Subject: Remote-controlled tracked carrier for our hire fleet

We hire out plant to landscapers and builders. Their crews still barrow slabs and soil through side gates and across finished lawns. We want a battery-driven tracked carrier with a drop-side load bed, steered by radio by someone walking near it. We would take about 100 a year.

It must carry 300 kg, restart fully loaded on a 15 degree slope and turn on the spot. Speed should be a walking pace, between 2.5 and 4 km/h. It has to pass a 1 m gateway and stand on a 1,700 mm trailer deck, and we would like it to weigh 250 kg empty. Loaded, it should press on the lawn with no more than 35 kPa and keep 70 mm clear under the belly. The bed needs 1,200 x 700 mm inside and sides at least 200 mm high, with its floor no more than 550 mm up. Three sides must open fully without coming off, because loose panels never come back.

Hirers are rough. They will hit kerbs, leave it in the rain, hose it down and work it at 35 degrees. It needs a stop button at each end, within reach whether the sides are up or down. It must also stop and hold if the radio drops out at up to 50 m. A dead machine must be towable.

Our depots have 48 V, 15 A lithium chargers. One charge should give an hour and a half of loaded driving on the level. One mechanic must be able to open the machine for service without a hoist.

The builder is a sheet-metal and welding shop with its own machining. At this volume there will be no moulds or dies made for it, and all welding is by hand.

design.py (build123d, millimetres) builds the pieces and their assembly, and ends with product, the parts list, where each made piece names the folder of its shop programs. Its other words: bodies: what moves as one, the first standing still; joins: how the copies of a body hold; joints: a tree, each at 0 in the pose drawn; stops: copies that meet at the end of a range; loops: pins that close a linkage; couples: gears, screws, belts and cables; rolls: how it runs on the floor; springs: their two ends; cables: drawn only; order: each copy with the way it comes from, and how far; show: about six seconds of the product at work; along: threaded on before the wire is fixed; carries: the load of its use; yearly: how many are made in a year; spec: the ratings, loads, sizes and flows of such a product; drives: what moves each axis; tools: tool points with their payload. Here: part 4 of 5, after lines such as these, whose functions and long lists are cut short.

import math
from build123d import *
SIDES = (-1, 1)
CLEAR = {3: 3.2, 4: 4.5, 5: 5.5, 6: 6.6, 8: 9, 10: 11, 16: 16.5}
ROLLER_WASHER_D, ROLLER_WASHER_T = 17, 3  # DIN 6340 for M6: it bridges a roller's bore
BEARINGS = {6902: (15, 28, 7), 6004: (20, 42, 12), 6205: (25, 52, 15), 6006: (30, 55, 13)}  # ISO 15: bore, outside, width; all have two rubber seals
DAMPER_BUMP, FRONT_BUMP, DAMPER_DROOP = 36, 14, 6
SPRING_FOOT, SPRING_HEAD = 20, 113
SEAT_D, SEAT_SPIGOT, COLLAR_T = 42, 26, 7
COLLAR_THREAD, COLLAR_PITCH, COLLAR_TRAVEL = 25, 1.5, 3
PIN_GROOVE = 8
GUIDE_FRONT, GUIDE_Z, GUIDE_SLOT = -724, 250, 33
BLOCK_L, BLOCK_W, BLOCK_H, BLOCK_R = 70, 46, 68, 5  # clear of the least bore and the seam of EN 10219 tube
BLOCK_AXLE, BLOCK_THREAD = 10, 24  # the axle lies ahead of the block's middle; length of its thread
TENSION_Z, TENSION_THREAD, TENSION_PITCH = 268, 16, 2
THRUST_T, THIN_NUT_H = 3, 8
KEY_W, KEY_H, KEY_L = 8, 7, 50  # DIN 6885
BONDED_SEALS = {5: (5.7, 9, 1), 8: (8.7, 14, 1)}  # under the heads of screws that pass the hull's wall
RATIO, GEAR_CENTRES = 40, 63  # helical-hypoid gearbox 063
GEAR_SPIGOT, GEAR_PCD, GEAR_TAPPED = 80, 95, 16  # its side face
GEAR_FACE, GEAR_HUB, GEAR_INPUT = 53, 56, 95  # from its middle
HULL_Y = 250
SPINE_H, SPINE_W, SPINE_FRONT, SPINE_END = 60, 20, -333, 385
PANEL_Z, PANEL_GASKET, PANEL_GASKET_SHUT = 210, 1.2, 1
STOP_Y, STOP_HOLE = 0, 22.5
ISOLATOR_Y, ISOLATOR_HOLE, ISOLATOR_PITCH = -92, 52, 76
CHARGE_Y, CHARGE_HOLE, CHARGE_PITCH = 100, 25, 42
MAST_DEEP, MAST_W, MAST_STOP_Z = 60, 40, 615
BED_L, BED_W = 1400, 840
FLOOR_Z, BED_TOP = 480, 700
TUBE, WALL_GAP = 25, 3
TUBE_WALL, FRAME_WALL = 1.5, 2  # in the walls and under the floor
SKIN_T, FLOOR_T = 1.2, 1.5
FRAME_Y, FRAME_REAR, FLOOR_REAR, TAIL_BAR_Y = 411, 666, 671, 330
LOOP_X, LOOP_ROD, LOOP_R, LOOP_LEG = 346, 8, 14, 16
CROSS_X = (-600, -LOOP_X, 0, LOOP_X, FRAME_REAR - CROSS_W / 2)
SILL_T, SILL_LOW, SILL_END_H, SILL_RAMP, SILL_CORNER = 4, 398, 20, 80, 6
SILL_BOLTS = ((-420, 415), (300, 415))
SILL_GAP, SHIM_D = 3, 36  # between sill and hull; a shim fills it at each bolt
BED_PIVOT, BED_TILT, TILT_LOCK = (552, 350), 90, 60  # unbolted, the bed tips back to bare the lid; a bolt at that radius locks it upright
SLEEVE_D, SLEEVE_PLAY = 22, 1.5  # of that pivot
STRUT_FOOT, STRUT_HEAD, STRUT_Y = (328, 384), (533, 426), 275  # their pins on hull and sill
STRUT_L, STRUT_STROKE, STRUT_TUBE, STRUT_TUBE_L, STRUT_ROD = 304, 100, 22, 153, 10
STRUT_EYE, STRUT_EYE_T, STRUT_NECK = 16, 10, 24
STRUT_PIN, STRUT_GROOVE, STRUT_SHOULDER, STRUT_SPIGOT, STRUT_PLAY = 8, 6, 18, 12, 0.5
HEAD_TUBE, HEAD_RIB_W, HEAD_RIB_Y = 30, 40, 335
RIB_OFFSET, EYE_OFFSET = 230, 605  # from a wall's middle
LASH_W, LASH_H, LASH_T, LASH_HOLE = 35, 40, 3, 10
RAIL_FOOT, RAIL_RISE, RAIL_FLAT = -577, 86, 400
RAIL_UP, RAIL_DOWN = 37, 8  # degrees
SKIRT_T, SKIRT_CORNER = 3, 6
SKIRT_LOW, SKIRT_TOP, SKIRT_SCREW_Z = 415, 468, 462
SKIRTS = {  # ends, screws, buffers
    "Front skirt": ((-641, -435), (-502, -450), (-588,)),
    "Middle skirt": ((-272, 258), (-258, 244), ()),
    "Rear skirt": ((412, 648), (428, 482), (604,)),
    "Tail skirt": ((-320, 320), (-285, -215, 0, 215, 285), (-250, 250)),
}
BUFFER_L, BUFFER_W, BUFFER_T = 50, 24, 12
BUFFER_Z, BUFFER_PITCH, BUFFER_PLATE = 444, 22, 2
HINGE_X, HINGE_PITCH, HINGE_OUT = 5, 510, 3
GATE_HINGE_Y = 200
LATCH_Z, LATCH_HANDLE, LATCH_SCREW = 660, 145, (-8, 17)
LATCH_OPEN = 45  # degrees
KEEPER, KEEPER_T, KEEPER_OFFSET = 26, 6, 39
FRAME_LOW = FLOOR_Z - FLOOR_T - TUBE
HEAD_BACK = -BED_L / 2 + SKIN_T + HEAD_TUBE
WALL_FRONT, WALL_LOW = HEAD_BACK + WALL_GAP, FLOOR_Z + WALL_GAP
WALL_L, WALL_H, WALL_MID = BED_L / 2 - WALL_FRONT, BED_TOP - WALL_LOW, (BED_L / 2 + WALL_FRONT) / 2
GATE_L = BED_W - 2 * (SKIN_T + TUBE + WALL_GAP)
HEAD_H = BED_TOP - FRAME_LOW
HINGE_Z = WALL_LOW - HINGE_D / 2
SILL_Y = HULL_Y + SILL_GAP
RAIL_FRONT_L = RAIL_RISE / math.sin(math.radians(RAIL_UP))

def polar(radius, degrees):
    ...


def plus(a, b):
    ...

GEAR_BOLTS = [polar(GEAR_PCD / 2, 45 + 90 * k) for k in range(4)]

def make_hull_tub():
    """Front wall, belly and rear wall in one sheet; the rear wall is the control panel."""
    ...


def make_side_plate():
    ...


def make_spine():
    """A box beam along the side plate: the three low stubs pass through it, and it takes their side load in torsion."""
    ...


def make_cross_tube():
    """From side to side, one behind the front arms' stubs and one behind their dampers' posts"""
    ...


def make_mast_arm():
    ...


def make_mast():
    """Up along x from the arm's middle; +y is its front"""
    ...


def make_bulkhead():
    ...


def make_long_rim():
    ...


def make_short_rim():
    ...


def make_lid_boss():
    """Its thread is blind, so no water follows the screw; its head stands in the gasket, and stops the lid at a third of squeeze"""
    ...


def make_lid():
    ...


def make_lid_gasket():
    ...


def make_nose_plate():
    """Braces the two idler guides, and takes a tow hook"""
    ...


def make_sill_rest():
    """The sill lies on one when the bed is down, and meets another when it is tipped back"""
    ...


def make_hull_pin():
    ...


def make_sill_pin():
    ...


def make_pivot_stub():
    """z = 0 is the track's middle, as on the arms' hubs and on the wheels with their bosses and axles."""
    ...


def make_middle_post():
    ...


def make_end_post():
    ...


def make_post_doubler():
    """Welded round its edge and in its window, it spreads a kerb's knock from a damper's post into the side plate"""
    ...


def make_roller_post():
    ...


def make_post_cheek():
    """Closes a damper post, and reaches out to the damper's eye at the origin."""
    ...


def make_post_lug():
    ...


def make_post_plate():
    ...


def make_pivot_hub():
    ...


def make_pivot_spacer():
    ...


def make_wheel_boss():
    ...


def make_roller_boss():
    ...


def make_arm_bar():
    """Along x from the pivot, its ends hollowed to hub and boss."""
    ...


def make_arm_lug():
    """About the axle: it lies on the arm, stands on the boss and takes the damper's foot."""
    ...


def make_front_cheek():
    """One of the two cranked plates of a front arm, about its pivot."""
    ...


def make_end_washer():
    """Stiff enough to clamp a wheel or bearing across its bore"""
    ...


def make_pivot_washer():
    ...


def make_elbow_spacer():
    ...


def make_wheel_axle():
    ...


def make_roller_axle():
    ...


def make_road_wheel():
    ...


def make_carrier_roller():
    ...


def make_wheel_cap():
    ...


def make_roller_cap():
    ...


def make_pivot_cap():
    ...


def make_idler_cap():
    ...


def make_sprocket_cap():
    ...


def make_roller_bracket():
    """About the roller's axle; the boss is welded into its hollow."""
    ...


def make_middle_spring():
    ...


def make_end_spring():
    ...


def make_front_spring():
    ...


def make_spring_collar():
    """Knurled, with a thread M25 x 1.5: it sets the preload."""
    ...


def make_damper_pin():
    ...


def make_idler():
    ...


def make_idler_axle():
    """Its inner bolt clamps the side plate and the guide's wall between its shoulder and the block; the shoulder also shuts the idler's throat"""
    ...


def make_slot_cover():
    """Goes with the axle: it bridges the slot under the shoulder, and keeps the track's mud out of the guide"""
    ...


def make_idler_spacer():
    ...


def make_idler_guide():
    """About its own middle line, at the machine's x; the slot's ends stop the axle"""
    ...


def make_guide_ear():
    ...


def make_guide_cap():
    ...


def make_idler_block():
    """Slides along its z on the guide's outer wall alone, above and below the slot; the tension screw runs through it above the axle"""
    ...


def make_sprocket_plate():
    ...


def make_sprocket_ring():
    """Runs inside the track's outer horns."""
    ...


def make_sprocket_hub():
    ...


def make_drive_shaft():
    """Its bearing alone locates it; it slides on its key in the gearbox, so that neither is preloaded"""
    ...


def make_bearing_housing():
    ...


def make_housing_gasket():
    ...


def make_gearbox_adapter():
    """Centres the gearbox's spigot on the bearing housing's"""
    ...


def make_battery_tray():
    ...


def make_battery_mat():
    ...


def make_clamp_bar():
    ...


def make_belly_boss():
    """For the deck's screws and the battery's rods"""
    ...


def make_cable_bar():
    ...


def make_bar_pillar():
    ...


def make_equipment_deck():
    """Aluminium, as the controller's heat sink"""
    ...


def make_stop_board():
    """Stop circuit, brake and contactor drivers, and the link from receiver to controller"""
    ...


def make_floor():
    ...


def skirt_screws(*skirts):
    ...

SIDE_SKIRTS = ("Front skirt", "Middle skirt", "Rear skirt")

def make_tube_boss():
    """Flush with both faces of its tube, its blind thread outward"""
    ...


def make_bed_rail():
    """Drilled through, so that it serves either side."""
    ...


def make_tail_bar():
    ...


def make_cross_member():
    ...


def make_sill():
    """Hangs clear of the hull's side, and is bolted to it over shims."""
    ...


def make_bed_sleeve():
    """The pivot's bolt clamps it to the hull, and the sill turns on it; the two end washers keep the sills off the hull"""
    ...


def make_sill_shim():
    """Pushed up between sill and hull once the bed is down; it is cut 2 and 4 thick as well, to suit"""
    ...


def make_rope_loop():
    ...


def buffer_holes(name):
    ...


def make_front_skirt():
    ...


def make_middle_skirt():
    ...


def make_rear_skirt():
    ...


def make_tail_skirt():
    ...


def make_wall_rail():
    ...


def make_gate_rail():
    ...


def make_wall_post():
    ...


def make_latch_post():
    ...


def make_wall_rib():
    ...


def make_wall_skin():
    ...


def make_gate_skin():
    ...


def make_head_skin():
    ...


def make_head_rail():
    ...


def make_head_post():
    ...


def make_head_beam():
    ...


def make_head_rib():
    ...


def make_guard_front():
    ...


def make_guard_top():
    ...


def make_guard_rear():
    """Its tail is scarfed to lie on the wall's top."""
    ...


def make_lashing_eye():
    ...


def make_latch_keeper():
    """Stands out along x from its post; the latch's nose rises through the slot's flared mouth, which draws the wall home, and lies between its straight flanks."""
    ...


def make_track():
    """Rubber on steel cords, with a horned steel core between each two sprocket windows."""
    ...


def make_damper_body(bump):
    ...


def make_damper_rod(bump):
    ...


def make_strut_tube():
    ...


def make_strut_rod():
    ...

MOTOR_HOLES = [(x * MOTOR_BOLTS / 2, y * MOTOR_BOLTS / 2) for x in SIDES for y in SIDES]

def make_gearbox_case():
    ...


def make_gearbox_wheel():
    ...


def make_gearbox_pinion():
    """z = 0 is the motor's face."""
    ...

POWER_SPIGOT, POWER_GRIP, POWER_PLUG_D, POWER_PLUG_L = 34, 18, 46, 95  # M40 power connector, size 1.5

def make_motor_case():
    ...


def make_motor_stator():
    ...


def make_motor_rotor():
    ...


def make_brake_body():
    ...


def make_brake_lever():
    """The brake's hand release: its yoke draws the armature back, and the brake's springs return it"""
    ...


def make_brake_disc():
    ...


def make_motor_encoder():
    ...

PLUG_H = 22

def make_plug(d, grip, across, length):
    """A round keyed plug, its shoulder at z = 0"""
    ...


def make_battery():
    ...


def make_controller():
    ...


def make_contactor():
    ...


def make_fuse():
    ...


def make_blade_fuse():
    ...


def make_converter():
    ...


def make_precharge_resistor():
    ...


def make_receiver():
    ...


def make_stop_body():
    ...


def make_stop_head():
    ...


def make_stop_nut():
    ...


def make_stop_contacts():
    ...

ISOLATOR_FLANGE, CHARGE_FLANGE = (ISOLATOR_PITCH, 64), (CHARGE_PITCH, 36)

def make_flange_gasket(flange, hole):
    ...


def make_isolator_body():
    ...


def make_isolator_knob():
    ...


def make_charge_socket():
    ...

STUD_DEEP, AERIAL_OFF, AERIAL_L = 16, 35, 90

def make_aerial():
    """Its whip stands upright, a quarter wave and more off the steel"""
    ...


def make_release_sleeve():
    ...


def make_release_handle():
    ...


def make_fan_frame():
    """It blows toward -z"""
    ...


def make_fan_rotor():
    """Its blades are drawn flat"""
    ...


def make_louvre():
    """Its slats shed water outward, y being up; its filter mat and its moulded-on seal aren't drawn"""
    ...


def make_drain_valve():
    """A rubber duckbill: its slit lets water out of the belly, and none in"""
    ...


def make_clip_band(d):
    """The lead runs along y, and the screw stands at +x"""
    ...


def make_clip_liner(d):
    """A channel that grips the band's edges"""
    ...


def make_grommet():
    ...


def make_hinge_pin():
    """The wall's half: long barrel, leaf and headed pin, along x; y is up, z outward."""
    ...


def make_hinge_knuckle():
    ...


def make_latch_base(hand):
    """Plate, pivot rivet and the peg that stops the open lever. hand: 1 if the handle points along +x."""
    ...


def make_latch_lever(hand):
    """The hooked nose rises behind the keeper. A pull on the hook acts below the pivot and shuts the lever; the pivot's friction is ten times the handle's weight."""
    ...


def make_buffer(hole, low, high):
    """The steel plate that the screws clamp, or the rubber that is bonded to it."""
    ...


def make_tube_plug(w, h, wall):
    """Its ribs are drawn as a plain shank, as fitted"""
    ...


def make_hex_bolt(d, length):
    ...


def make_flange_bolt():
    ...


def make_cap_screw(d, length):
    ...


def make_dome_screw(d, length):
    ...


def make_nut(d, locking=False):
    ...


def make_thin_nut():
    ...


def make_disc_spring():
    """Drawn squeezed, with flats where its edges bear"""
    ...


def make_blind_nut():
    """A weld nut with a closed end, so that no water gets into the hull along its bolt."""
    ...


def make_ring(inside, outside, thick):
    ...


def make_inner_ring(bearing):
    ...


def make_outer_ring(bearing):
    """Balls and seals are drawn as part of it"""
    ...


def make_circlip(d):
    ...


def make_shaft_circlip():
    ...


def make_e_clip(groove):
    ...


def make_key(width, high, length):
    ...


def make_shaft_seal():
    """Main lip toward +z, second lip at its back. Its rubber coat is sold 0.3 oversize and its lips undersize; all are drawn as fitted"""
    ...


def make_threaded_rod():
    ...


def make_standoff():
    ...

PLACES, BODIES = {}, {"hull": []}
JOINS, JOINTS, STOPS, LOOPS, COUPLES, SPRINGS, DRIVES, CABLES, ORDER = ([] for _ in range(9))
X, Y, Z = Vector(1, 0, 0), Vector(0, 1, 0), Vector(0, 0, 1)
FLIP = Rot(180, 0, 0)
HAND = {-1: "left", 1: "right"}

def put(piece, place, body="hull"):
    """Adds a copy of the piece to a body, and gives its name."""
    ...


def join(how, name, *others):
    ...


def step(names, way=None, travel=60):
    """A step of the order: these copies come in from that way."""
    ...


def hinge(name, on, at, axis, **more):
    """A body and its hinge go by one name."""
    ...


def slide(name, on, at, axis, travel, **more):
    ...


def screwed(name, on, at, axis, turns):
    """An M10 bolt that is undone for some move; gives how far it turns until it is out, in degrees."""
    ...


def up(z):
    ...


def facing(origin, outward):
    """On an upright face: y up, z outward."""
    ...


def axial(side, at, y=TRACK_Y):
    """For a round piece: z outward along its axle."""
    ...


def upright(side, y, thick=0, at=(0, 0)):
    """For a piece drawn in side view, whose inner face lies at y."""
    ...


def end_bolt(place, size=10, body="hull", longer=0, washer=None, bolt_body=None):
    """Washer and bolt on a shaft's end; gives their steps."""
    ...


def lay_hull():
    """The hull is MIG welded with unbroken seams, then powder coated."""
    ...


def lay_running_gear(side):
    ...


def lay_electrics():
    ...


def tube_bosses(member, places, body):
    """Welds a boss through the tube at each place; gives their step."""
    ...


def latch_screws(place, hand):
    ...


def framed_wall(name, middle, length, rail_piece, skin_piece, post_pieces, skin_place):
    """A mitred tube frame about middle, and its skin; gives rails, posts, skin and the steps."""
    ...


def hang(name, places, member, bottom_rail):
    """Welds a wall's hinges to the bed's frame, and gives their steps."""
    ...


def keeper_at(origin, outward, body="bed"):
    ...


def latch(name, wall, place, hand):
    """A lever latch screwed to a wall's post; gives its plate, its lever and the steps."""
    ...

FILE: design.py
def lay_bed():
    """The bed is MIG welded with its walls hung, its skins by stitches; it is then powder coated."""
    on_bed = lambda piece, place: put(piece, place, "bed")
    frame_z, wall_z, tube_y, head_x = FRAME_LOW + TUBE / 2, WALL_LOW + WALL_H / 2, BED_W / 2 - SKIN_T - TUBE / 2, HEAD_BACK - HEAD_TUBE / 2
    members = [on_bed("Cross member", Pos(x, 0, frame_z) * Rot(0, 0, 90)) for x in CROSS_X]
    rails = [on_bed("Bed rail", upright(side, FRAME_Y - TUBE / 2, at=(0, frame_z))) for side in SIDES]
    sills = [on_bed("Sill", upright(side, SILL_Y, SILL_T)) for side in SIDES]
    pins = [on_bed("Sill pin", axial(side, STRUT_HEAD, SILL_Y + SILL_T)) for side in SIDES]
    for sill, pin in zip(sills, pins):
        join("weld", sill, pin)
    tail, floor = on_bed("Tail bar", facing((FRAME_REAR + TUBE / 2, 0, frame_z), X)), on_bed("Floor", up(FLOOR_Z - FLOOR_T))
    for member in members:
        join("weld", member, *rails, *sills, floor)
    join("weld", tail, members[-1], floor)
    join("weld", floor, *rails)
    loops = []
    for side, rail in zip(SIDES, rails):
        for x in (-LOOP_X, LOOP_X):
            loops.append(on_bed("Rope loop", Pos(x, side * (FRAME_Y - TUBE), FRAME_LOW) * Rot(0, 0, 90)))
            join("weld", loops[-1], rail, members[CROSS_X.index(x)])
    head_low = BED_TOP - HEAD_H
    head = facing((head_x, 0, head_low), X)
    beam, top = on_bed("Head beam", head * Pos(0, HEAD_TUBE / 2)), on_bed("Head rail", head * Pos(0, HEAD_H - HEAD_TUBE / 2))
    corners = [on_bed("Head post", head * Pos(side * (BED_W - HEAD_TUBE) / 2, 0) * Rot(0, 0, 90) * Rot(90 + side * 90, 0, 0)) for side in SIDES]
    ribs = [on_bed("Head rib", head * Pos(k * HEAD_RIB_Y, HEAD_H / 2) * Rot(0, 0, 90)) for k in (-1, 0, 1)]
    sheet = on_bed("Head skin", facing((-BED_L / 2, 0, head_low + HEAD_H / 2), X))
    for upright_tube in corners + ribs:
        join("weld", upright_tube, beam, top)
    join("weld", sheet, beam, top, *corners)
    join("weld", beam, floor)
    for corner, rail in zip(corners, rails):
        join("weld", corner, rail)
    bossed = [(rail, [facing((x, side * FRAME_Y, SKIRT_SCREW_Z), side * Y) for x in skirt_screws(*SIDE_SKIRTS)]) for side, rail in zip(SIDES, rails)]
    bossed.append((tail, [facing((FRAME_REAR + TUBE, y, SKIRT_SCREW_Z), X) for y in skirt_screws("Tail skirt")]))
    steps = [*[{"group": member.lower(), "steps": [step(member), tube_bosses(member, places, "bed")]} for member, places in bossed],
             step(members), *[step(f"@{member.lower()}", Z, 30) for member, _ in bossed], step(sills + loops, -Z, 30), *[step(pin, side * Y, 20) for side, pin in zip(SIDES, pins)], step(floor, Z, 20),
             {"group": "headboard", "steps": [step([beam, top]), step(corners + ribs, X, 40), step(sheet, -X, 20)]}, step("@headboard", -X, 30)]

    fittings, keepers, rear_posts, gate_x = [], {}, {}, BED_L / 2 - SKIN_T - TUBE / 2
    gate_latch_y = (GATE_L - TUBE) / 2 + LATCH_SCREW[0]
    for side, rail, corner in zip(SIDES, rails, corners):
        name, out = f"{HAND[side]} wall", side * Y
        middle = upright(side, tube_y, at=(WALL_MID, wall_z))
        (top, bottom), posts, sheet, wall_steps = framed_wall(name, middle, WALL_L, "Wall rail", "Wall skin", ("Latch post", "Wall post"), upright(side, BED_W / 2 - SKIN_T, SKIN_T, (WALL_MID, wall_z)))
        ribs = [put("Wall rib", middle * Pos(end * RIB_OFFSET, 0) * Rot(0, 0, 90), name) for end in SIDES]
        eyes = [put("Lashing eye", upright(side, tube_y - TUBE / 2 + LASH_T, LASH_T, (WALL_MID + end * EYE_OFFSET, BED_TOP - TUBE - LASH_H / 2)), name) for end in SIDES]
        knee = plus((RAIL_FOOT, BED_TOP), polar(RAIL_FRONT_L, RAIL_UP))
        guards = [put(piece, upright(side, tube_y, at=at) * Rot(0, 0, slope) * Pos(0, -TUBE / 2), name)
                  for piece, at, slope in (("Guard front", (RAIL_FOOT, BED_TOP), RAIL_UP), ("Guard top", knee, 0), ("Guard rear", plus(knee, (RAIL_FLAT, 0)), -RAIL_DOWN))]
        keepers[side] = keeper_at((BED_L / 2, side * (gate_latch_y + KEEPER_OFFSET), LATCH_Z), X, name)
        join("weld", top, *ribs, *eyes, guards[0], guards[2])
        join("weld", bottom, *ribs)
        join("weld", guards[1], guards[0], guards[2])
        rear_posts[side] = posts[1]
        join("weld", keepers[side], posts[1])
        join("weld", sheet, *ribs)
        pivot_x = WALL_FRONT + TUBE / 2 - LATCH_SCREW[0]
        latch_at = facing((pivot_x, side * BED_W / 2, LATCH_Z), out)
        wall_steps += [tube_bosses(posts[0], latch_screws(latch_at * up(-SKIN_T), -side), name), step(ribs + eyes, -out, 30), step([guards[0], guards[2]], Z, 20), step(guards[1], Z, 30), step(sheet, out, 20), step(keepers[side], X, 20)]
        keeper = keeper_at((pivot_x - KEEPER_OFFSET, side * BED_W / 2, LATCH_Z), out)
        join("weld", keeper, corner)
        hinges = [facing((HINGE_X + k * HINGE_PITCH, side * (BED_W / 2 + HINGE_OUT), HINGE_Z), out) for k in (-1, 0, 1)]
        steps += [step(keeper, out, 20), *hang(name, hinges, rail, bottom), {"group": name, "steps": wall_steps}, step(f"@{name}", Z, 240)]
        base, lever, latch_steps = latch(f"{name} latch", name, latch_at, -side)
        fittings += latch_steps
        hinge(name, "bed", hinges[1].position, -side * X, range=[0, 180], holds_by=[lever, keeper], after={f"{name} latch": LATCH_OPEN, f"{HAND[side]} gate latch": LATCH_OPEN})
        STOPS.append({"joint": f"{name} latch", "at": 0, "between": [lever, keeper]})
        STOPS.append({"joint": name, "at": 0, "between": [base, corner]})
        STOPS.append({"joint": name, "at": 180, "between": [sheet, f"Buffer pad-{2 * SIDES.index(side) + 1}"]})

    middle = facing((gate_x, 0, wall_z), X)
    (top, bottom), posts, sheet, gate_steps = framed_wall("tailgate", middle, GATE_L, "Gate rail", "Gate skin", ("Latch post", "Latch post"), middle * up(TUBE / 2))
    rib = put("Wall rib", middle * Rot(0, 0, 90), "tailgate")
    join("weld", rib, top, bottom, sheet)
    latches_at = {side: facing((BED_L / 2, side * gate_latch_y, LATCH_Z), X) for side in SIDES}
    gate_steps += [tube_bosses(post, latch_screws(latches_at[side] * up(-SKIN_T), -side), "tailgate") for side, post in zip(SIDES, posts)]
    hinges = [facing((BED_L / 2 + HINGE_OUT, side * GATE_HINGE_Y, HINGE_Z), X) for side in SIDES]
    steps += [*hang("tailgate", hinges, tail, bottom), {"group": "tailgate", "steps": gate_steps + [step(rib, -X, 30), step(sheet, X, 20)]}, step("@tailgate", Z, 240)]
    for side in SIDES:
        base, lever, latch_steps = latch(f"{HAND[side]} gate latch", "tailgate", latches_at[side], -side)
        STOPS.append({"joint": f"{HAND[side]} gate latch", "at": 0, "between": [lever, keepers[side]]})
        STOPS.append({"joint": "tailgate", "at": 0, "between": [base, rear_posts[side]]})
        fittings += latch_steps
    hinge("tailgate", "bed", (BED_L / 2 + HINGE_OUT, 0, HINGE_Z), Y, range=[0, 180], holds_by=[lever, keepers[1]], after={f"{HAND[side]} gate latch": LATCH_OPEN for side in SIDES})
    STOPS.append({"joint": "tailgate", "at": 180, "between": [sheet, "Buffer pad-5"]})

    faces = [(piece, upright(side, FRAME_Y, SKIRT_T), lambda at, side=side: facing((at[0], side * (FRAME_Y + SKIRT_T), at[1]), side * Y)) for side in SIDES for piece in SIDE_SKIRTS]
    faces.append(("Tail skirt", facing((FRAME_REAR + TUBE, 0, 0), X), lambda at: facing((FRAME_REAR + TUBE + SKIRT_T, *at), X)))
    for piece, place, on_face in faces:
        out = Plane(on_face((0, 0))).z_dir
        fittings += [step(on_bed(piece, place), out, 20), step([on_bed("Skirt screw", on_face((x, SKIRT_SCREW_Z))) for x in SKIRTS[piece][1]], out, 25)]
        for x in SKIRTS[piece][2]:
            layers = [on_bed(layer, on_face((x, BUFFER_Z))) for layer in ("Buffer plate", "Buffer pad")]
            join("glue", *layers)  # as sold
            fittings.append(step(layers, out, 20))
        if SKIRTS[piece][2]:
            fittings += [step([on_bed("Buffer screw", on_face(at) * up(BUFFER_PLATE)) for at in buffer_holes(piece)], out, 25),
                         step([on_bed("Lock nut M5", on_face(at) * up(-SKIRT_T) * FLIP) for at in buffer_holes(piece)], -out, 10)]
    for side, rail in zip(SIDES, rails):
        for member, place in ((rail, facing((FRAME_REAR, side * (FRAME_Y - TUBE / 2), frame_z), X)), (tail, facing((FRAME_REAR + TUBE / 2, side * TAIL_BAR_Y, frame_z), side * Y))):
            plug = on_bed("Tube plug", place)
            join("press", plug, member)
            fittings.append(step(plug, Plane(place).z_dir, 16))
    ORDER.extend([{"group": "bed", "steps": steps + fittings}, step("@bed", Z, 250)])
    unbolted = {}
    for k, side in enumerate(SIDES):
        pivot, names = axial(side, BED_PIVOT, HULL_Y), [f"{HAND[side]} bed bolt {n + 1}" for n in range(len(SILL_BOLTS))]
        seats = [axial(side, at, SILL_Y + SILL_T) for at in SILL_BOLTS]
        bolts = [put("Bolt M10x25", seat, name) for seat, name in zip(seats, names)]
        ORDER.extend([step(put("Bed sleeve", pivot), side * Y, 20), *end_bolt(pivot * up(SILL_GAP + SILL_T + SLEEVE_PLAY), longer=10),
                      step([put("Sill shim", upright(side, HULL_Y, SILL_GAP, at)) for at in SILL_BOLTS], -Z, 35), step(bolts, side * Y, 40)])
        unbolted.update({name: screwed(name, "hull", seat.position, side * Y, 18) for seat, name in zip(seats, names)})
        STOPS.extend({"joint": "bed", "at": end, "between": [sills[k], f"Sill rest-{2 * k + n + 1}"]} for n, end in enumerate((0, BED_TILT)))
    # Only for service, with the bed empty. Upright it stands past centre, and two of its bolts go into the lock holes; that second place isn't listed
    hinge("bed", "hull", (BED_PIVOT[0], 0, BED_PIVOT[1]), Y, range=[0, BED_TILT], holds_by=[bolts[0], sills[1]], after=unbolted)


def lay_gas_spring(side):
    """The pair gives 200 of the lying bed's 315 N m, which leaves 90 N at the headboard; from 50 degrees on they carry it. They are pinned with the bed upright, not as drawn"""
    name, plunger, out = f"{HAND[side]} gas spring", f"{HAND[side]} gas spring rod", side * Y
    foot, head = (Vector(x, side * STRUT_Y, z) for x, z in (STRUT_FOOT, STRUT_HEAD))
    along = (head - foot).normalized()
    ends = [put(piece, Plane(at, x_dir=Y.cross(way), z_dir=way).location, body) for piece, at, way, body in (("Gas spring rod", foot, along, plunger), ("Gas spring tube", head, -along, name))]
    ORDER.append(step(ends, out, 20))
    for at, pin, body in ((STRUT_FOOT, "Hull pin", "hull"), (STRUT_HEAD, "Sill pin", "bed")):
        clip = put("Small E-clip", axial(side, at, STRUT_Y + STRUT_EYE_T / 2 + STRUT_PLAY + 0.02), body)
        join("snap", clip, f"{pin}-{SIDES.index(side) + 1}")
        ORDER.append(step(clip, -X, 14))
    shut = (head - foot).length
    hinge(plunger, "hull", foot, Y)
    slide(name, plunger, head, along, [round(length - shut, 2) for length in (STRUT_L - STRUT_STROKE, STRUT_L)])
    LOOPS.append({"between": [name, "bed"], "at": head, "axis": Y})


lay_hull()
for vehicle_side in SIDES:
    lay_running_gear(vehicle_side)
lay_electrics()
lay_bed()
for vehicle_side in SIDES:
    lay_gas_spring(vehicle_side)


def copies(piece, shape):
    return [place * shape for place in PLACES[piece]]


if __name__ == "__main__":
    assembly = Compound(children=[
        *copies("Hull tub", make_hull_tub()),  # Hull tub
        *copies("Side plate", make_side_plate()),  # Side plate
        *copies("Spine", make_spine()),  # Spine
        *copies("Cross tube", make_cross_tube()),  # Cross tube
        *copies("Mast arm", make_mast_arm()),  # Mast arm
        *copies("Mast", make_mast()),  # Mast
        *copies("Clip boss", make_tube_boss()),  # Clip boss
        *copies("Hull pin", make_hull_pin()),  # Hull pin
        *copies("Bulkhead", make_bulkhead()),  # Bulkhead
        *copies("Long rim", make_long_rim()),  # Long rim
        *copies("Short rim", make_short_rim()),  # Short rim
        *copies("Nose plate", make_nose_plate()),  # Nose plate
        *copies("Battery tray", make_battery_tray()),  # Battery tray
        *copies("Belly boss", make_belly_boss()),  # Belly boss
        *copies("Lid boss", make_lid_boss()),  # Lid boss
        *copies("Sill rest", make_sill_rest()),  # Sill rest
        *copies("Lid", make_lid()),  # Lid
        *copies("Lid gasket", make_lid_gasket()),  # Lid gasket
        *copies("Pivot stub", make_pivot_stub()),  # Pivot stub
        *copies("Middle post", make_middle_post()),  # Middle post
        *copies("End post", make_end_post()),  # End post
        *copies("Roller post", make_roller_post()),  # Roller post
        *copies("Post doubler", make_post_doubler()),  # Post doubler
        *copies("Post cheek", make_post_cheek()),  # Post cheek
        *copies("Post lug", make_post_lug()),  # Post lug
        *copies("Post plate", make_post_plate()),  # Post plate
        *copies("Pivot hub", make_pivot_hub()),  # Pivot hub
        *copies("Pivot spacer", make_pivot_spacer()),  # Pivot spacer
        *copies("Pivot washer", make_pivot_washer()),  # Pivot washer
        *copies("Wheel boss", make_wheel_boss()),  # Wheel boss
        *copies("Arm bar", make_arm_bar()),  # Arm bar
        *copies("Arm lug", make_arm_lug()),  # Arm lug
        *copies("Front cheek", make_front_cheek()),  # Front cheek
        *copies("Elbow spacer", make_elbow_spacer()),  # Elbow spacer
        *copies("End washer", make_end_washer()),  # End washer
        *copies("Wheel axle", make_wheel_axle()),  # Wheel axle
        *copies("Road wheel", make_road_wheel()),  # Road wheel
        *copies("Wheel cap", make_wheel_cap()),  # Wheel cap
        *copies("Pivot cap", make_pivot_cap()),  # Pivot cap
        *copies("Middle spring", make_middle_spring()),  # Middle spring
        *copies("End spring", make_end_spring()),  # End spring
        *copies("Front spring", make_front_spring()),  # Front spring
        *copies("Spring collar", make_spring_collar()),  # Spring collar
        *copies("Damper pin", make_damper_pin()),  # Damper pin
        *copies("Roller boss", make_roller_boss()),  # Roller boss
        *copies("Roller bracket", make_roller_bracket()),  # Roller bracket
        *copies("Roller axle", make_roller_axle()),  # Roller axle
        *copies("Carrier roller", make_carrier_roller()),  # Carrier roller
        *copies("Roller cap", make_roller_cap()),  # Roller cap
        *copies("Idler guide", make_idler_guide()),  # Idler guide
        *copies("Guide ear", make_guide_ear()),  # Guide ear
        *copies("Guide cap", make_guide_cap()),  # Guide cap
        *copies("Idler block", make_idler_block()),  # Idler block
        *copies("Idler axle", make_idler_axle()),  # Idler axle
        *copies("Slot cover", make_slot_cover()),  # Slot cover
        *copies("Idler spacer", make_idler_spacer()),  # Idler spacer
        *copies("Idler", make_idler()),  # Idler
        *copies("Idler cap", make_idler_cap()),  # Idler cap
        *copies("Sprocket plate", make_sprocket_plate()),  # Sprocket plate
        *copies("Sprocket ring", make_sprocket_ring()),  # Sprocket ring
        *copies("Sprocket hub", make_sprocket_hub()),  # Sprocket hub
        *copies("Sprocket cap", make_sprocket_cap()),  # Sprocket cap
        *copies("Drive shaft", make_drive_shaft()),  # Drive shaft
        *copies("Bearing housing", make_bearing_housing()),  # Bearing housing
        *copies("Housing gasket", make_housing_gasket()),  # Housing gasket
        *copies("Gearbox adapter", make_gearbox_adapter()),  # Gearbox adapter
        *copies("Battery mat", make_battery_mat()),  # Battery mat
        *copies("Clamp bar", make_clamp_bar()),  # Clamp bar
        *copies("Equipment deck", make_equipment_deck()),  # Equipment deck
        *copies("Bar pillar", make_bar_pillar()),  # Bar pillar
        *copies("Cable bar", make_cable_bar()),  # Cable bar
        *copies("Stop board", make_stop_board()),  # Stop board
        *copies("Wall skin", make_wall_skin()),  # Wall skin
        *copies("Gate skin", make_gate_skin()),  # Gate skin
        *copies("Head skin", make_head_skin()),  # Head skin
        *copies("Floor", make_floor()),  # Floor
        *copies("Sill", make_sill()),  # Sill
        *copies("Sill pin", make_sill_pin()),  # Sill pin
        *copies("Sill shim", make_sill_shim()),  # Sill shim
        *copies("Cross member", make_cross_member()),  # Cross member
        *copies("Front skirt", make_front_skirt()),  # Front skirt
        *copies("Middle skirt", make_middle_skirt()),  # Middle skirt
        *copies("Rear skirt", make_rear_skirt()),  # Rear skirt
        *copies("Tail skirt", make_tail_skirt()),  # Tail skirt
        *copies("Bed sleeve", make_bed_sleeve()),  # Bed sleeve
        *copies("Bed rail", make_bed_rail()),  # Bed rail
        *copies("Tail bar", make_tail_bar()),  # Tail bar
        *copies("Tube boss", make_tube_boss()),  # Tube boss
        *copies("Rope loop", make_rope_loop()),  # Rope loop
        *copies("Wall rail", make_wall_rail()),  # Wall rail
        *copies("Gate rail", make_gate_rail()),  # Gate rail
        *copies("Wall post", make_wall_post()),  # Wall post
        *copies("Latch post", make_latch_post()),  # Latch post
        *copies("Wall rib", make_wall_rib()),  # Wall rib
        *copies("Head rail", make_head_rail()),  # Head rail
        *copies("Head post", make_head_post()),  # Head post
        *copies("Head beam", make_head_beam()),  # Head beam
        *copies("Head rib", make_head_rib()),  # Head rib
        *copies("Guard front", make_guard_front()),  # Guard front
        *copies("Guard top", make_guard_top()),  # Guard top
        *copies("Guard rear", make_guard_rear()),  # Guard rear
        *copies("Lashing eye", make_lashing_eye()),  # Lashing eye
        *copies("Latch keeper", make_latch_keeper()),  # Latch keeper
        *copies("Track", make_track()),  # Track
        *copies("Damper body", make_damper_body(DAMPER_BUMP)),  # Damper body
        *copies("Damper rod", make_damper_rod(DAMPER_BUMP)),  # Damper rod
        *copies("Front damper body", make_damper_body(FRONT_BUMP)),  # Front damper body
        *copies("Front damper rod", make_damper_rod(FRONT_BUMP)),  # Front damper rod
        *copies("Gas spring tube", make_strut_tube()),  # Gas spring tube
        *copies("Gas spring rod", make_strut_rod()),  # Gas spring rod
        *copies("Gearbox case", make_gearbox_case()),  # Gearbox case
        *copies("Gearbox wheel", make_gearbox_wheel()),  # Gearbox wheel
        *copies("Gearbox pinion", make_gearbox_pinion()),  # Gearbox pinion
        *copies("Motor case", make_motor_case()),  # Motor case
        *copies("Motor stator", make_motor_stator()),  # Motor stator
        *copies("Motor rotor", make_motor_rotor()),  # Motor rotor
        *copies("Brake body", make_brake_body()),  # Brake body
        *copies("Brake disc", make_brake_disc()),  # Brake disc
        *copies("Brake lever", make_brake_lever()),  # Brake lever
        *copies("Release sleeve", make_release_sleeve()),  # Release sleeve
        *copies("Release handle", make_release_handle()),  # Release handle
        *copies("Motor encoder", make_motor_encoder()),  # Motor encoder
        *copies("Battery", make_battery()),  # Battery
        *copies("Controller", make_controller()),  # Controller
        *copies("Contactor", make_contactor()),  # Contactor
        *copies("Fuse", make_fuse()),  # Fuse
        *copies("Control fuse", make_blade_fuse()),  # Control fuse
        *copies("Charge fuse", make_blade_fuse()),  # Charge fuse
        *copies("Converter", make_converter()),  # Converter
        *copies("Precharge resistor", make_precharge_resistor()),  # Precharge resistor
        *copies("Receiver", make_receiver()),  # Receiver
        *copies("Aerial", make_aerial()),  # Aerial
        *copies("Fan frame", make_fan_frame()),  # Fan frame
        *copies("Fan rotor", make_fan_rotor()),  # Fan rotor
        *copies("Louvre", make_louvre()),  # Louvre
        *copies("Drain valve", make_drain_valve()),  # Drain valve
        *copies("Clip band 5", make_clip_band(5)),  # Clip band 5
        *copies("Clip liner 5", make_clip_liner(5)),  # Clip liner 5
        *copies("Clip band 6", make_clip_band(6)),  # Clip band 6
        *copies("Clip liner 6", make_clip_liner(6)),  # Clip liner 6
        *copies("Clip band 8", make_clip_band(8)),  # Clip band 8
        *copies("Clip liner 8", make_clip_liner(8)),  # Clip liner 8
        *copies("Bonded seal M5", make_ring(*BONDED_SEALS[5])),  # Bonded seal M5
        *copies("Bonded seal M8", make_ring(*BONDED_SEALS[8])),  # Bonded seal M8
        *copies("Stop button body", make_stop_body()),  # Stop button body
        *copies("Stop button head", make_stop_head()),  # Stop button head
        *copies("Stop button nut", make_stop_nut()),  # Stop button nut
        *copies("Stop button contacts", make_stop_contacts()),  # Stop button contacts
        *copies("Isolator body", make_isolator_body()),  # Isolator body
        *copies("Isolator knob", make_isolator_knob()),  # Isolator knob
        *copies("Charge socket", make_charge_socket()),  # Charge socket
        *copies("Stop button gasket", make_ring(STOP_HOLE, 29.5, PANEL_GASKET)),  # Stop button gasket
        *copies("Isolator gasket", make_flange_gasket(ISOLATOR_FLANGE, ISOLATOR_HOLE)),  # Isolator gasket
        *copies("Charge socket gasket", make_flange_gasket(CHARGE_FLANGE, CHARGE_HOLE)),  # Charge socket gasket
        *copies("Stud gasket", make_ring(CLEAR[10], 18, PANEL_GASKET)),  # Stud gasket
        *copies("Motor plug", make_plug(POWER_SPIGOT, POWER_GRIP, POWER_PLUG_D, POWER_PLUG_L)),  # Motor plug
        *copies("Signal plug", make_plug(10, 7, 16, PLUG_H)),  # Signal plug
        *copies("Grommet", make_grommet()),  # Grommet
        *copies("Hinge knuckle", make_hinge_knuckle()),  # Hinge knuckle
        *copies("Hinge pin", make_hinge_pin()),  # Hinge pin
        *copies("Left latch base", make_latch_base(-1)),  # Left latch base
        *copies("Left latch lever", make_latch_lever(-1)),  # Left latch lever
        *copies("Right latch base", make_latch_base(1)),  # Right latch base
        *copies("Right latch lever", make_latch_lever(1)),  # Right latch lever
        *copies("Buffer plate", make_buffer(CLEAR[5], 0, BUFFER_PLATE)),  # Buffer plate
        *copies("Buffer pad", make_buffer(10, BUFFER_PLATE, BUFFER_T)),  # Buffer pad
        *copies("Tube plug", make_tube_plug(TUBE, TUBE, FRAME_WALL)),  # Tube plug
        *copies("Spine plug", make_tube_plug(SPINE_W, SPINE_H, FRAME_WALL)),  # Spine plug
        *copies("Mast plug", make_tube_plug(MAST_DEEP, MAST_W, TUBE_WALL)),  # Mast plug
        *copies("Bearing 6902 inner ring", make_inner_ring(6902)),  # Bearing 6902 inner ring
        *copies("Bearing 6902 outer ring", make_outer_ring(6902)),  # Bearing 6902 outer ring
        *copies("Bearing 6004 inner ring", make_inner_ring(6004)),  # Bearing 6004 inner ring
        *copies("Bearing 6004 outer ring", make_outer_ring(6004)),  # Bearing 6004 outer ring
        *copies("Bearing 6006 inner ring", make_inner_ring(6006)),  # Bearing 6006 inner ring
        *copies("Bearing 6006 outer ring", make_outer_ring(6006)),  # Bearing 6006 outer ring
        *copies("Bearing 6205 inner ring", make_inner_ring(6205)),  # Bearing 6205 inner ring
        *copies("Bearing 6205 outer ring", make_outer_ring(6205)),  # Bearing 6205 outer ring
        *copies("Circlip 28", make_circlip(28)),  # Circlip 28
        *copies("Circlip 42", make_circlip(42)),  # Circlip 42
        *copies("Circlip 52", make_circlip(52)),  # Circlip 52
        *copies("Circlip 55", make_circlip(55)),  # Circlip 55
        *copies("Shaft circlip", make_shaft_circlip()),  # Shaft circlip
        *copies("Disc spring", make_disc_spring()),  # Disc spring
        *copies("E-clip", make_e_clip(PIN_GROOVE)),  # E-clip
        *copies("Small E-clip", make_e_clip(STRUT_GROOVE)),  # Small E-clip
        *copies("Shaft seal", make_shaft_seal()),  # Shaft seal
        *copies("Shaft key", make_key(KEY_W, KEY_H, KEY_L)),  # Shaft key
        *copies("Motor key", make_key(6, 6, 28)),  # Motor key
        *copies("Large washer M6", make_ring(6.4, ROLLER_WASHER_D, ROLLER_WASHER_T)),  # Large washer M6
        *copies("Thrust washer", make_ring(17, 30, THRUST_T)),  # Thrust washer
        *copies("Standoff", make_standoff()),  # Standoff
        *copies("Bolt M6x14", make_hex_bolt(6, 14)),  # Bolt M6x14
        *copies("Bolt M8x16", make_hex_bolt(8, 16)),  # Bolt M8x16
        *copies("Bolt M8x45", make_hex_bolt(8, 45)),  # Bolt M8x45
        *copies("Bolt M10x20", make_hex_bolt(10, 20)),  # Bolt M10x20
        *copies("Bolt M10x25", make_hex_bolt(10, 25)),  # Bolt M10x25
        *copies("Bolt M10x30", make_hex_bolt(10, 30)),  # Bolt M10x30
        *copies("Flange bolt M8x40", make_flange_bolt()),  # Flange bolt M8x40
        *copies("Tension screw", make_hex_bolt(16, 130)),  # Tension screw
        *copies("Cap screw M4x10", make_cap_screw(4, 10)),  # Cap screw M4x10
        *copies("Cap screw M4x16", make_cap_screw(4, 16)),  # Cap screw M4x16
        *copies("Cap screw M8x25", make_cap_screw(8, 25)),  # Cap screw M8x25
        *copies("Buffer screw", make_cap_screw(5, 12)),  # Buffer screw
        *copies("Button screw M5x8", make_dome_screw(5, 8)),  # Button screw M5x8
        *copies("Button screw M5x12", make_dome_screw(5, 12)),  # Button screw M5x12
        *copies("Button screw M5x16", make_dome_screw(5, 16)),  # Button screw M5x16
        *copies("Button screw M6x12", make_dome_screw(6, 12)),  # Button screw M6x12
        *copies("Button screw M6x16", make_dome_screw(6, 16)),  # Button screw M6x16
        *copies("Button screw M8x16", make_dome_screw(8, 16)),  # Button screw M8x16
        *copies("Board screw", make_dome_screw(3, 6)),  # Board screw
        *copies("Skirt screw", make_dome_screw(5, 10)),  # Skirt screw
        *copies("Clamp rod", make_threaded_rod()),  # Clamp rod
        *copies("Blind weld nut M10", make_blind_nut()),  # Blind weld nut M10
        *copies("Thin nut M16", make_thin_nut()),  # Thin nut M16
        *copies("Stud nut", make_nut(10)),  # Stud nut
        *copies("Lock nut M4", make_nut(4, locking=True)),  # Lock nut M4
        *copies("Lock nut M5", make_nut(5, locking=True)),  # Lock nut M5
        *copies("Lock nut M8", make_nut(8, locking=True)),  # Lock nut M8
    ])

S235, S355, DC01, C45, FREE_CUTTING = "mild steel S235", "structural steel S355", "steel DC01", "steel C45", "free-cutting steel 11SMnPb30"
SHAFT_STEEL, WEAR_STEEL = "alloy steel 42CrMo4", "wear steel 450 HB"  # the shafts' bar is bought quenched and tempered
AL, SHEET_AL = "aluminium 6061-T6", "aluminium 5052-H32"
YELLOW, GREY, ZINC, BRIGHT, DARK = "#d8c90a paint", "#525a60 paint", "zinc steel", "grey anodised aluminium", "black anodised aluminium"
MOTOR = "brushless motor 48 V 1.3 kW 3000 rpm 4.14 N m, frame 110, with Hall encoder and spring-applied brake 8 N m 24 V with hand release and its monitoring microswitch 5 A"
GEARBOX = "helical-hypoid gearbox 063, 40:1, 200 N m continuous, 400 N m peak, 90% efficient, hollow shaft 25"
DAMPER = "coil-over oil damper, 141 between eyes, stroke 42, threaded body M25 x 1.5"
FRONT_DAMPER = "coil-over oil damper, 141 between eyes, stroke 20, threaded body M25 x 1.5"
GAS_SPRING = "gas spring with eyes 10/22, stroke 100, length 304, 1000 N"
RELEASE = "twist-lock T-handle for a pull wire, stroke 22, sealed M10 bulkhead sleeve"
AXIAL_FAN = "axial fan 120 x 120 x 38, 24 V 7 W, 185 m3/h, IP55"
STOP_BUTTON = "latching mushroom stop switch, 40 mm head, 2 NC 10 A"
ISOLATOR = "battery isolator switch 48 V 275 A with detents"
HINGE = "weld-on drop-side barrel hinge 14 x 150"
LATCH = "drop-side lever latch 200 with friction pivot, 1 N m"
BUFFER = "drop-side buffer 50 x 24 x 12, rubber 45 Shore A bonded to a steel plate"


def made(name, material, finish, **more):
    return {"folder": name.lower().replace(" ", "_"), "material": material, "finish": finish, **more}


def bought(name, material, finish, grams, **more):
    return {"bought": name, "material": material, "finish": finish, "grams": grams, **more}


def sealed_bearing(size, grams):
    name = "deep groove ball bearing {}-2RS C3, {} x {} x {}, two rubber seals, greased for life".format(size, *BEARINGS[size])
    return {f"Bearing {size} {ring} ring": bought(name, "bearing steel 100Cr6", "steel", round(share * grams, 1)) for ring, share in (("inner", 0.3), ("outer", 0.7))}


def thread(male, d, pitch, start, end):
    return {"male": male, "d": d, "pitch": pitch, "from": start, "to": end}


GEARBOX_THREADS = [thread(False, 8, 1.25, (*at, side * GEAR_FACE), (*at, side * (GEAR_FACE - GEAR_TAPPED))) for at in GEAR_BOLTS for side in SIDES]
GEARBOX_THREADS += [thread(False, 8, 1.25, (-GEAR_INPUT, GEAR_CENTRES + y, x), (14 - GEAR_INPUT, GEAR_CENTRES + y, x)) for x, y in MOTOR_HOLES]
COLLAR_SEAT = thread(True, COLLAR_THREAD, COLLAR_PITCH, (0, 0, SPRING_HEAD - COLLAR_TRAVEL), (0, 0, SPRING_HEAD + COLLAR_T + 1))
STUD_THREAD = thread(True, 10, 1.5, (0, 0, 0), (0, 0, -STUD_DEEP))
LATCHES = [f"{hand} {kind} latch" for hand in HAND.values() for kind in ("wall", "gate")]

product = {
    "name": "Remote-controlled tracked transport carrier",
    "yearly": 100,
    "pieces": {
        "Hull tub": made("Hull tub", S235, GREY),
        "Side plate": made("Side plate", S355, GREY),
        "Spine": made("Spine", S355, GREY),
        "Cross tube": made("Cross tube", S355, GREY),
        "Mast arm": made("Mast arm", S235, GREY),
        "Mast": made("Mast", S235, GREY),
        "Clip boss": made("Tube boss", S235, GREY),
        "Hull pin": made("Hull pin", S355, GREY),
        "Bulkhead": made("Bulkhead", S235, GREY),
        "Long rim": made("Long rim", S235, GREY),
        "Short rim": made("Short rim", S235, GREY),
        "Nose plate": made("Nose plate", S235, GREY),
        "Battery tray": made("Battery tray", S235, GREY),
        "Belly boss": made("Belly boss", S235, GREY),
        "Lid boss": made("Lid boss", S235, GREY),
        "Sill rest": made("Sill rest", S235, GREY),
        "Lid": made("Lid", SHEET_AL, BRIGHT),
        "Lid gasket": made("Lid gasket", "foam", "black foam"),  # closed-cell EPDM
        "Pivot stub": made("Pivot stub", S355, GREY),
        "Middle post": made("Middle post", S235, GREY),
        "End post": made("End post", S235, GREY),
        "Roller post": made("Roller post", S235, GREY),

        "Post doubler": made("Post doubler", S355, GREY),
        "Post cheek": made("Post cheek", S355, GREY),
        "Post lug": made("Post lug", S355, GREY),
        "Post plate": made("Post plate", S355, GREY),
        "Pivot hub": made("Pivot hub", S355, GREY),
        "Pivot spacer": made("Pivot spacer", FREE_CUTTING, ZINC),
        "Pivot washer": made("Pivot washer", S355, ZINC),
        "Wheel boss": made("Wheel boss", S355, GREY),
        "Arm bar": made("Arm bar", S355, GREY),
        "Arm lug": made("Arm lug", S355, GREY),
        "Front cheek": made("Front cheek", S355, GREY),
        "Elbow spacer": made("Elbow spacer", FREE_CUTTING, ZINC),
        "End washer": made("End washer", S355, ZINC),
        "Wheel axle": made("Wheel axle", C45, "steel"),
        "Road wheel": made("Road wheel", AL, DARK),
        "Wheel cap": made("Wheel cap", AL, BRIGHT),
        "Pivot cap": made("Pivot cap", AL, BRIGHT),
        "Middle spring": made("Middle spring", "spring steel", "black paint"),
        "End spring": made("End spring", "spring steel", "black paint"),
        "Front spring": made("Front spring", "spring steel", "black paint"),
        "Spring collar": made("Spring collar", AL, DARK),
        "Damper pin": made("Damper pin", C45, ZINC),
        "Roller boss": made("Roller boss", S355, GREY),
        "Roller bracket": made("Roller bracket", S355, GREY),
        "Roller axle": made("Roller axle", C45, "steel"),
        "Carrier roller": made("Carrier roller", AL, BRIGHT),
        "Roller cap": made("Roller cap", AL, BRIGHT),
        "Idler guide": made("Idler guide", S355, GREY),
        "Guide ear": made("Guide ear", S355, GREY),
        "Guide cap": made("Guide cap", S355, ZINC),
        "Idler block": made("Idler block", C45, ZINC, threads=[thread(False, TENSION_THREAD, TENSION_PITCH, (0, TENSION_Z - GUIDE_Z, BLOCK_L / 2 - BLOCK_THREAD), (0, TENSION_Z - GUIDE_Z, BLOCK_L / 2))]),
        "Idler axle": made("Idler axle", SHAFT_STEEL, ZINC),
        "Slot cover": made("Slot cover", S355, ZINC),
        "Idler spacer": made("Idler spacer", FREE_CUTTING, ZINC),
        "Idler": made("Idler", AL, DARK),
        "Idler cap": made("Idler cap", AL, BRIGHT),
        "Sprocket plate": made("Sprocket plate", WEAR_STEEL, GREY),
        "Sprocket ring": made("Sprocket ring", S235, GREY),
        "Sprocket hub": made("Sprocket hub", S355, GREY),
        "Sprocket cap": made("Sprocket cap", AL, BRIGHT),
        "Drive shaft": made("Drive shaft", SHAFT_STEEL, "steel"),
        "Bearing housing": made("Bearing housing", AL, BRIGHT),
        "Housing gasket": made("Housing gasket", "card", "grey card"),  # oil- and waterproof fibre jointing
        "Gearbox adapter": made("Gearbox adapter", AL, BRIGHT),
        "Battery mat": made("Battery mat", "rubber EPDM", "black rubber"),
        "Clamp bar": made("Clamp bar", S235, "black paint"),
        "Equipment deck": made("Equipment deck", SHEET_AL, "aluminium"),
        "Bar pillar": made("Bar pillar", AL, "aluminium"),
        "Cable bar": made("Cable bar", SHEET_AL, "aluminium"),
        "Stop board": made("Stop board", "FR4", "green plastic"),
        "Wall skin": made("Wall skin", DC01, YELLOW),
        "Gate skin": made("Gate skin", DC01, YELLOW),
        "Head skin": made("Head skin", DC01, YELLOW),
        "Floor": made("Floor", S355, YELLOW),
        "Sill": made("Sill", S355, YELLOW),
        "Sill pin": made("Sill pin", S355, YELLOW),
        "Sill shim": made("Sill shim", S235, ZINC),
        "Cross member": made("Cross member", S355, YELLOW),
        "Front skirt": made("Front skirt", S355, YELLOW),
        "Middle skirt": made("Middle skirt", S355, YELLOW),
        "Rear skirt": made("Rear skirt", S355, YELLOW),
        "Tail skirt": made("Tail skirt", S355, YELLOW),
        "Bed sleeve": made("Bed sleeve", FREE_CUTTING, ZINC),
        "Bed rail": made("Bed rail", S235, YELLOW),
        "Tail bar": made("Tail bar", S235, YELLOW),
        "Tube boss": made("Tube boss", S235, YELLOW),
        "Rope loop": made("Rope loop", S235, YELLOW),
        "Wall rail": made("Wall rail", S235, YELLOW),
        "Gate rail": made("Gate rail", S235, YELLOW),
        "Wall post": made("Wall post", S235, YELLOW),
        "Latch post": made("Latch post", S235, YELLOW),
        "Wall rib": made("Wall rib", S235, YELLOW),
        "Head rail": made("Head rail", S235, YELLOW),
        "Head post": made("Head post", S235, YELLOW),
        "Head beam": made("Head beam", S235, YELLOW),
        "Head rib": made("Head rib", S235, YELLOW),
        "Guard front": made("Guard front", S235, YELLOW),
        "Guard top": made("Guard top", S235, YELLOW),
        "Guard rear": made("Guard rear", S235, YELLOW),
        "Lashing eye": made("Lashing eye", S235, YELLOW),
        "Latch keeper": made("Latch keeper", S355, YELLOW),
        "Track": bought("endless rubber track belt 130 x 60 x 48, steel cords and cores", "rubber NR", "#1a1c20 rubber", 10000),
        "Damper body": bought(DAMPER, "steel", "black paint", 175, threads=[COLLAR_SEAT]),
        "Damper rod": bought(DAMPER, "steel", "blackened steel", 110),
        "Front damper body": bought(FRONT_DAMPER, "steel", "black paint", 210, threads=[COLLAR_SEAT]),
        "Front damper rod": bought(FRONT_DAMPER, "steel", "blackened steel", 100),
        "Gas spring tube": bought(GAS_SPRING, "mild steel S235", "black paint", 148),
        "Gas spring rod": bought(GAS_SPRING, "steel C45", "blackened steel", 113),
        "Gearbox case": bought(GEARBOX, "aluminium A380", "black paint", 3600, threads=GEARBOX_THREADS),
        "Gearbox wheel": bought(GEARBOX, "case-hardening steel 16MnCr5", "steel", 2000),
        "Gearbox pinion": bought(GEARBOX, "case-hardening steel 16MnCr5", "steel", 700),
        "Motor case": bought(MOTOR, "aluminium 6063-T6", "black paint", 1700),
        "Motor stator": bought(MOTOR, "electrical steel M270-35A", "copper", 3500),
        "Motor rotor": bought(MOTOR, "steel C45", "steel", 2000),
        "Brake body": bought(MOTOR, "mild steel S235", ZINC, 1350),
        "Brake disc": bought(MOTOR, "steel", "blackened steel", 150),
        "Brake lever": bought(MOTOR, "mild steel S235", ZINC, 100),
        "Release sleeve": bought(RELEASE, "brass", "chrome", 22, threads=[STUD_THREAD]),
        "Release handle": bought(RELEASE, "PA6", "red plastic", 20),
        "Motor encoder": bought(MOTOR, "PA6", "black plastic", 100),
        "Battery": bought("lithium iron phosphate battery pack 48 V 40 Ah, 160 A peak, with protection board, thermistors and a charge port that passes no current outward", "ABS", "#1f3f7a plastic", 20000),
        "Controller": bought("dual brushless motor controller 48 V, 2 x 50 A, 80 A peak, with ready output", "aluminium 6063-T6", "black paint", 1400),
        "Contactor": bought("sealed DC contactor 48 V 200 A, coil 24 V 6 W", "PA6-GF30 V0", "black plastic", 430),
        "Fuse": bought("ANL fuse 125 A 80 V in its holder", "PA6-GF30 V0", "black plastic", 130),
        "Control fuse": bought("blade fuse 5 A 80 V in its holder", "PA6-GF30 V0", "black plastic", 20),
        "Charge fuse": bought("blade fuse 20 A 80 V in its holder", "PA6-GF30 V0", "black plastic", 20),
        "Converter": bought("DC-DC converter 48 V to 24 V 5 A", "aluminium A380", "aluminium", 300),
        "Precharge resistor": bought("aluminium-housed resistor 100 ohm 50 W", "aluminium 6063-T6", "brass", 35),
        "Receiver": bought("radio receiver 2.4 GHz, 9 channels, 5 V, with signal-loss output", "ABS", "black plastic", 20),
        "Aerial": bought("stud-mount elbow aerial 2.4 GHz, half-wave dipole, M10", "brass", "black plastic", 30, threads=[STUD_THREAD]),
        "Fan frame": bought(AXIAL_FAN, "PBT-GF30", "black plastic", 180),
        "Fan rotor": bought(AXIAL_FAN, "PBT-GF30", "black plastic", 124),
        "Louvre": bought("louvred filter guard for a 120 fan, with mat and seal, IP54", "ABS", "black plastic", 110),
        "Drain valve": bought("duckbill drain valve for a 16 mm hole in 2.5 mm sheet", "rubber EPDM", "black rubber", 3),
        "Clip band 5": bought("P-clip 5 mm, band 12 wide, rubber-lined steel, M5", "zinc steel", ZINC, 4.2),
        "Clip liner 5": bought("P-clip 5 mm, band 12 wide, rubber-lined steel, M5", "rubber", "black rubber", 0.6, flexible=True),
        "Clip band 6": bought("P-clip 6 mm, band 12 wide, rubber-lined steel, M5", "zinc steel", ZINC, 4.4),
        "Clip liner 6": bought("P-clip 6 mm, band 12 wide, rubber-lined steel, M5", "rubber", "black rubber", 0.7, flexible=True),
        "Clip band 8": bought("P-clip 8 mm, band 12 wide, rubber-lined steel, M5", "zinc steel", ZINC, 4.9),
        "Clip liner 8": bought("P-clip 8 mm, band 12 wide, rubber-lined steel, M5", "rubber", "black rubber", 0.9, flexible=True),
        "Bonded seal M5": bought("bonded seal M5, 5.7 x 9 x 1, nitrile", "steel", ZINC, 0.2),
        "Bonded seal M8": bought("bonded seal M8, 8.7 x 14 x 1, nitrile", "steel", ZINC, 0.6),
        "Stop button body": bought(STOP_BUTTON, "PA6", "yellow plastic", 14, threads=[thread(True, 22, 1.5, (0, 0, -13), (0, 0, -0.5))]),
        "Stop button head": bought(STOP_BUTTON, "PA6", "red plastic", 14),
        "Stop button nut": bought(STOP_BUTTON, "PA6", "grey plastic", 4, threads=[thread(False, 22, 1.5, (0, 0, 0), (0, 0, 6))]),
        "Stop button contacts": bought(STOP_BUTTON, "PA6", "grey plastic", 28),
        "Isolator body": bought(ISOLATOR, "PA6-GF30 V0", "black plastic", 200),
        "Isolator knob": bought(ISOLATOR, "PA6-GF30 V0", "red plastic", 30),
        "Charge socket": bought("flanged charging socket 60 V 20 A with dust cap", "PA6 V0", "black plastic", 45),
        "Stop button gasket": bought("flat panel gasket for a 22 mm push button", "rubber EPDM", "black rubber", 0.5),
        "Isolator gasket": bought("flat panel gasket for a battery isolator", "rubber EPDM", "black rubber", 5),
        "Charge socket gasket": bought("flat panel gasket for a flanged socket", "rubber EPDM", "black rubber", 2),
        "Stud gasket": bought("flat panel gasket for a stud M10", "rubber EPDM", "black rubber", 0.3),
        "Motor plug": bought("keyed circular power plug M40, size 1.5, 3 poles 75 A", "aluminium A380", "aluminium", 210),
        "Signal plug": bought("keyed circular bayonet plug, 2 to 6 poles 20 A", "PA6 V0", "black plastic", 10),
        "Grommet": bought("cable grommet, 12 mm bore, for a 25 mm hole in 2.5 mm sheet", "rubber", "black rubber", 5),
        "Hinge knuckle": bought(HINGE, "mild steel S235", YELLOW, 45),
        "Hinge pin": bought(HINGE, "mild steel S235", YELLOW, 165),
        "Left latch base": bought(LATCH + ", left hand", "mild steel S235", ZINC, 80),
        "Left latch lever": bought(LATCH + ", left hand", "mild steel S235", ZINC, 200),
        "Right latch base": bought(LATCH + ", right hand", "mild steel S235", ZINC, 80),
        "Right latch lever": bought(LATCH + ", right hand", "mild steel S235", ZINC, 200),
        "Buffer plate": bought(BUFFER, "mild steel S235", ZINC, 18),
        "Buffer pad": bought(BUFFER, "rubber EPDM", "#9a9a94 rubber", 12),
        "Tube plug": bought("ribbed tube plug for square tube 25 x 25 x 2", "LDPE", "yellow plastic", 4),
        "Spine plug": bought("ribbed tube plug for tube 60 x 20 x 2", "LDPE", "black plastic", 6),
        "Mast plug": bought("ribbed tube plug for tube 60 x 40 x 1.5", "LDPE", "black plastic", 11),
        **sealed_bearing(6902, 16),
        **sealed_bearing(6004, 69),
        **sealed_bearing(6006, 116),
        **sealed_bearing(6205, 128),
        "Circlip 28": bought("bore circlip DIN 472 28 x 1.2, groove 29.4 x 1.3", "spring steel", "blackened steel", 1.8),
        "Circlip 42": bought("bore circlip DIN 472 42 x 1.75, groove 44.5 x 1.85", "spring steel", "blackened steel", 5.4),
        "Circlip 52": bought("bore circlip DIN 472 52 x 2, groove 55 x 2.15", "spring steel", "blackened steel", 8.8),
        "Circlip 55": bought("bore circlip DIN 472 55 x 2, groove 58 x 2.15", "spring steel", "blackened steel", 9.3),
        "Shaft circlip": bought("shaft circlip DIN 471 25 x 1.2, groove 23.9 x 1.3", "spring steel", "blackened steel", 1.8),
        "Disc spring": bought("disc spring 31.5 x 16.3 x 1.75, series A, free height 2.45, squeezed to 2.1", "spring steel 51CrV4", "blackened steel", 7.8),
        "E-clip": {"bought": "DIN6799 8"},
        "Small E-clip": {"bought": "DIN6799 6"},
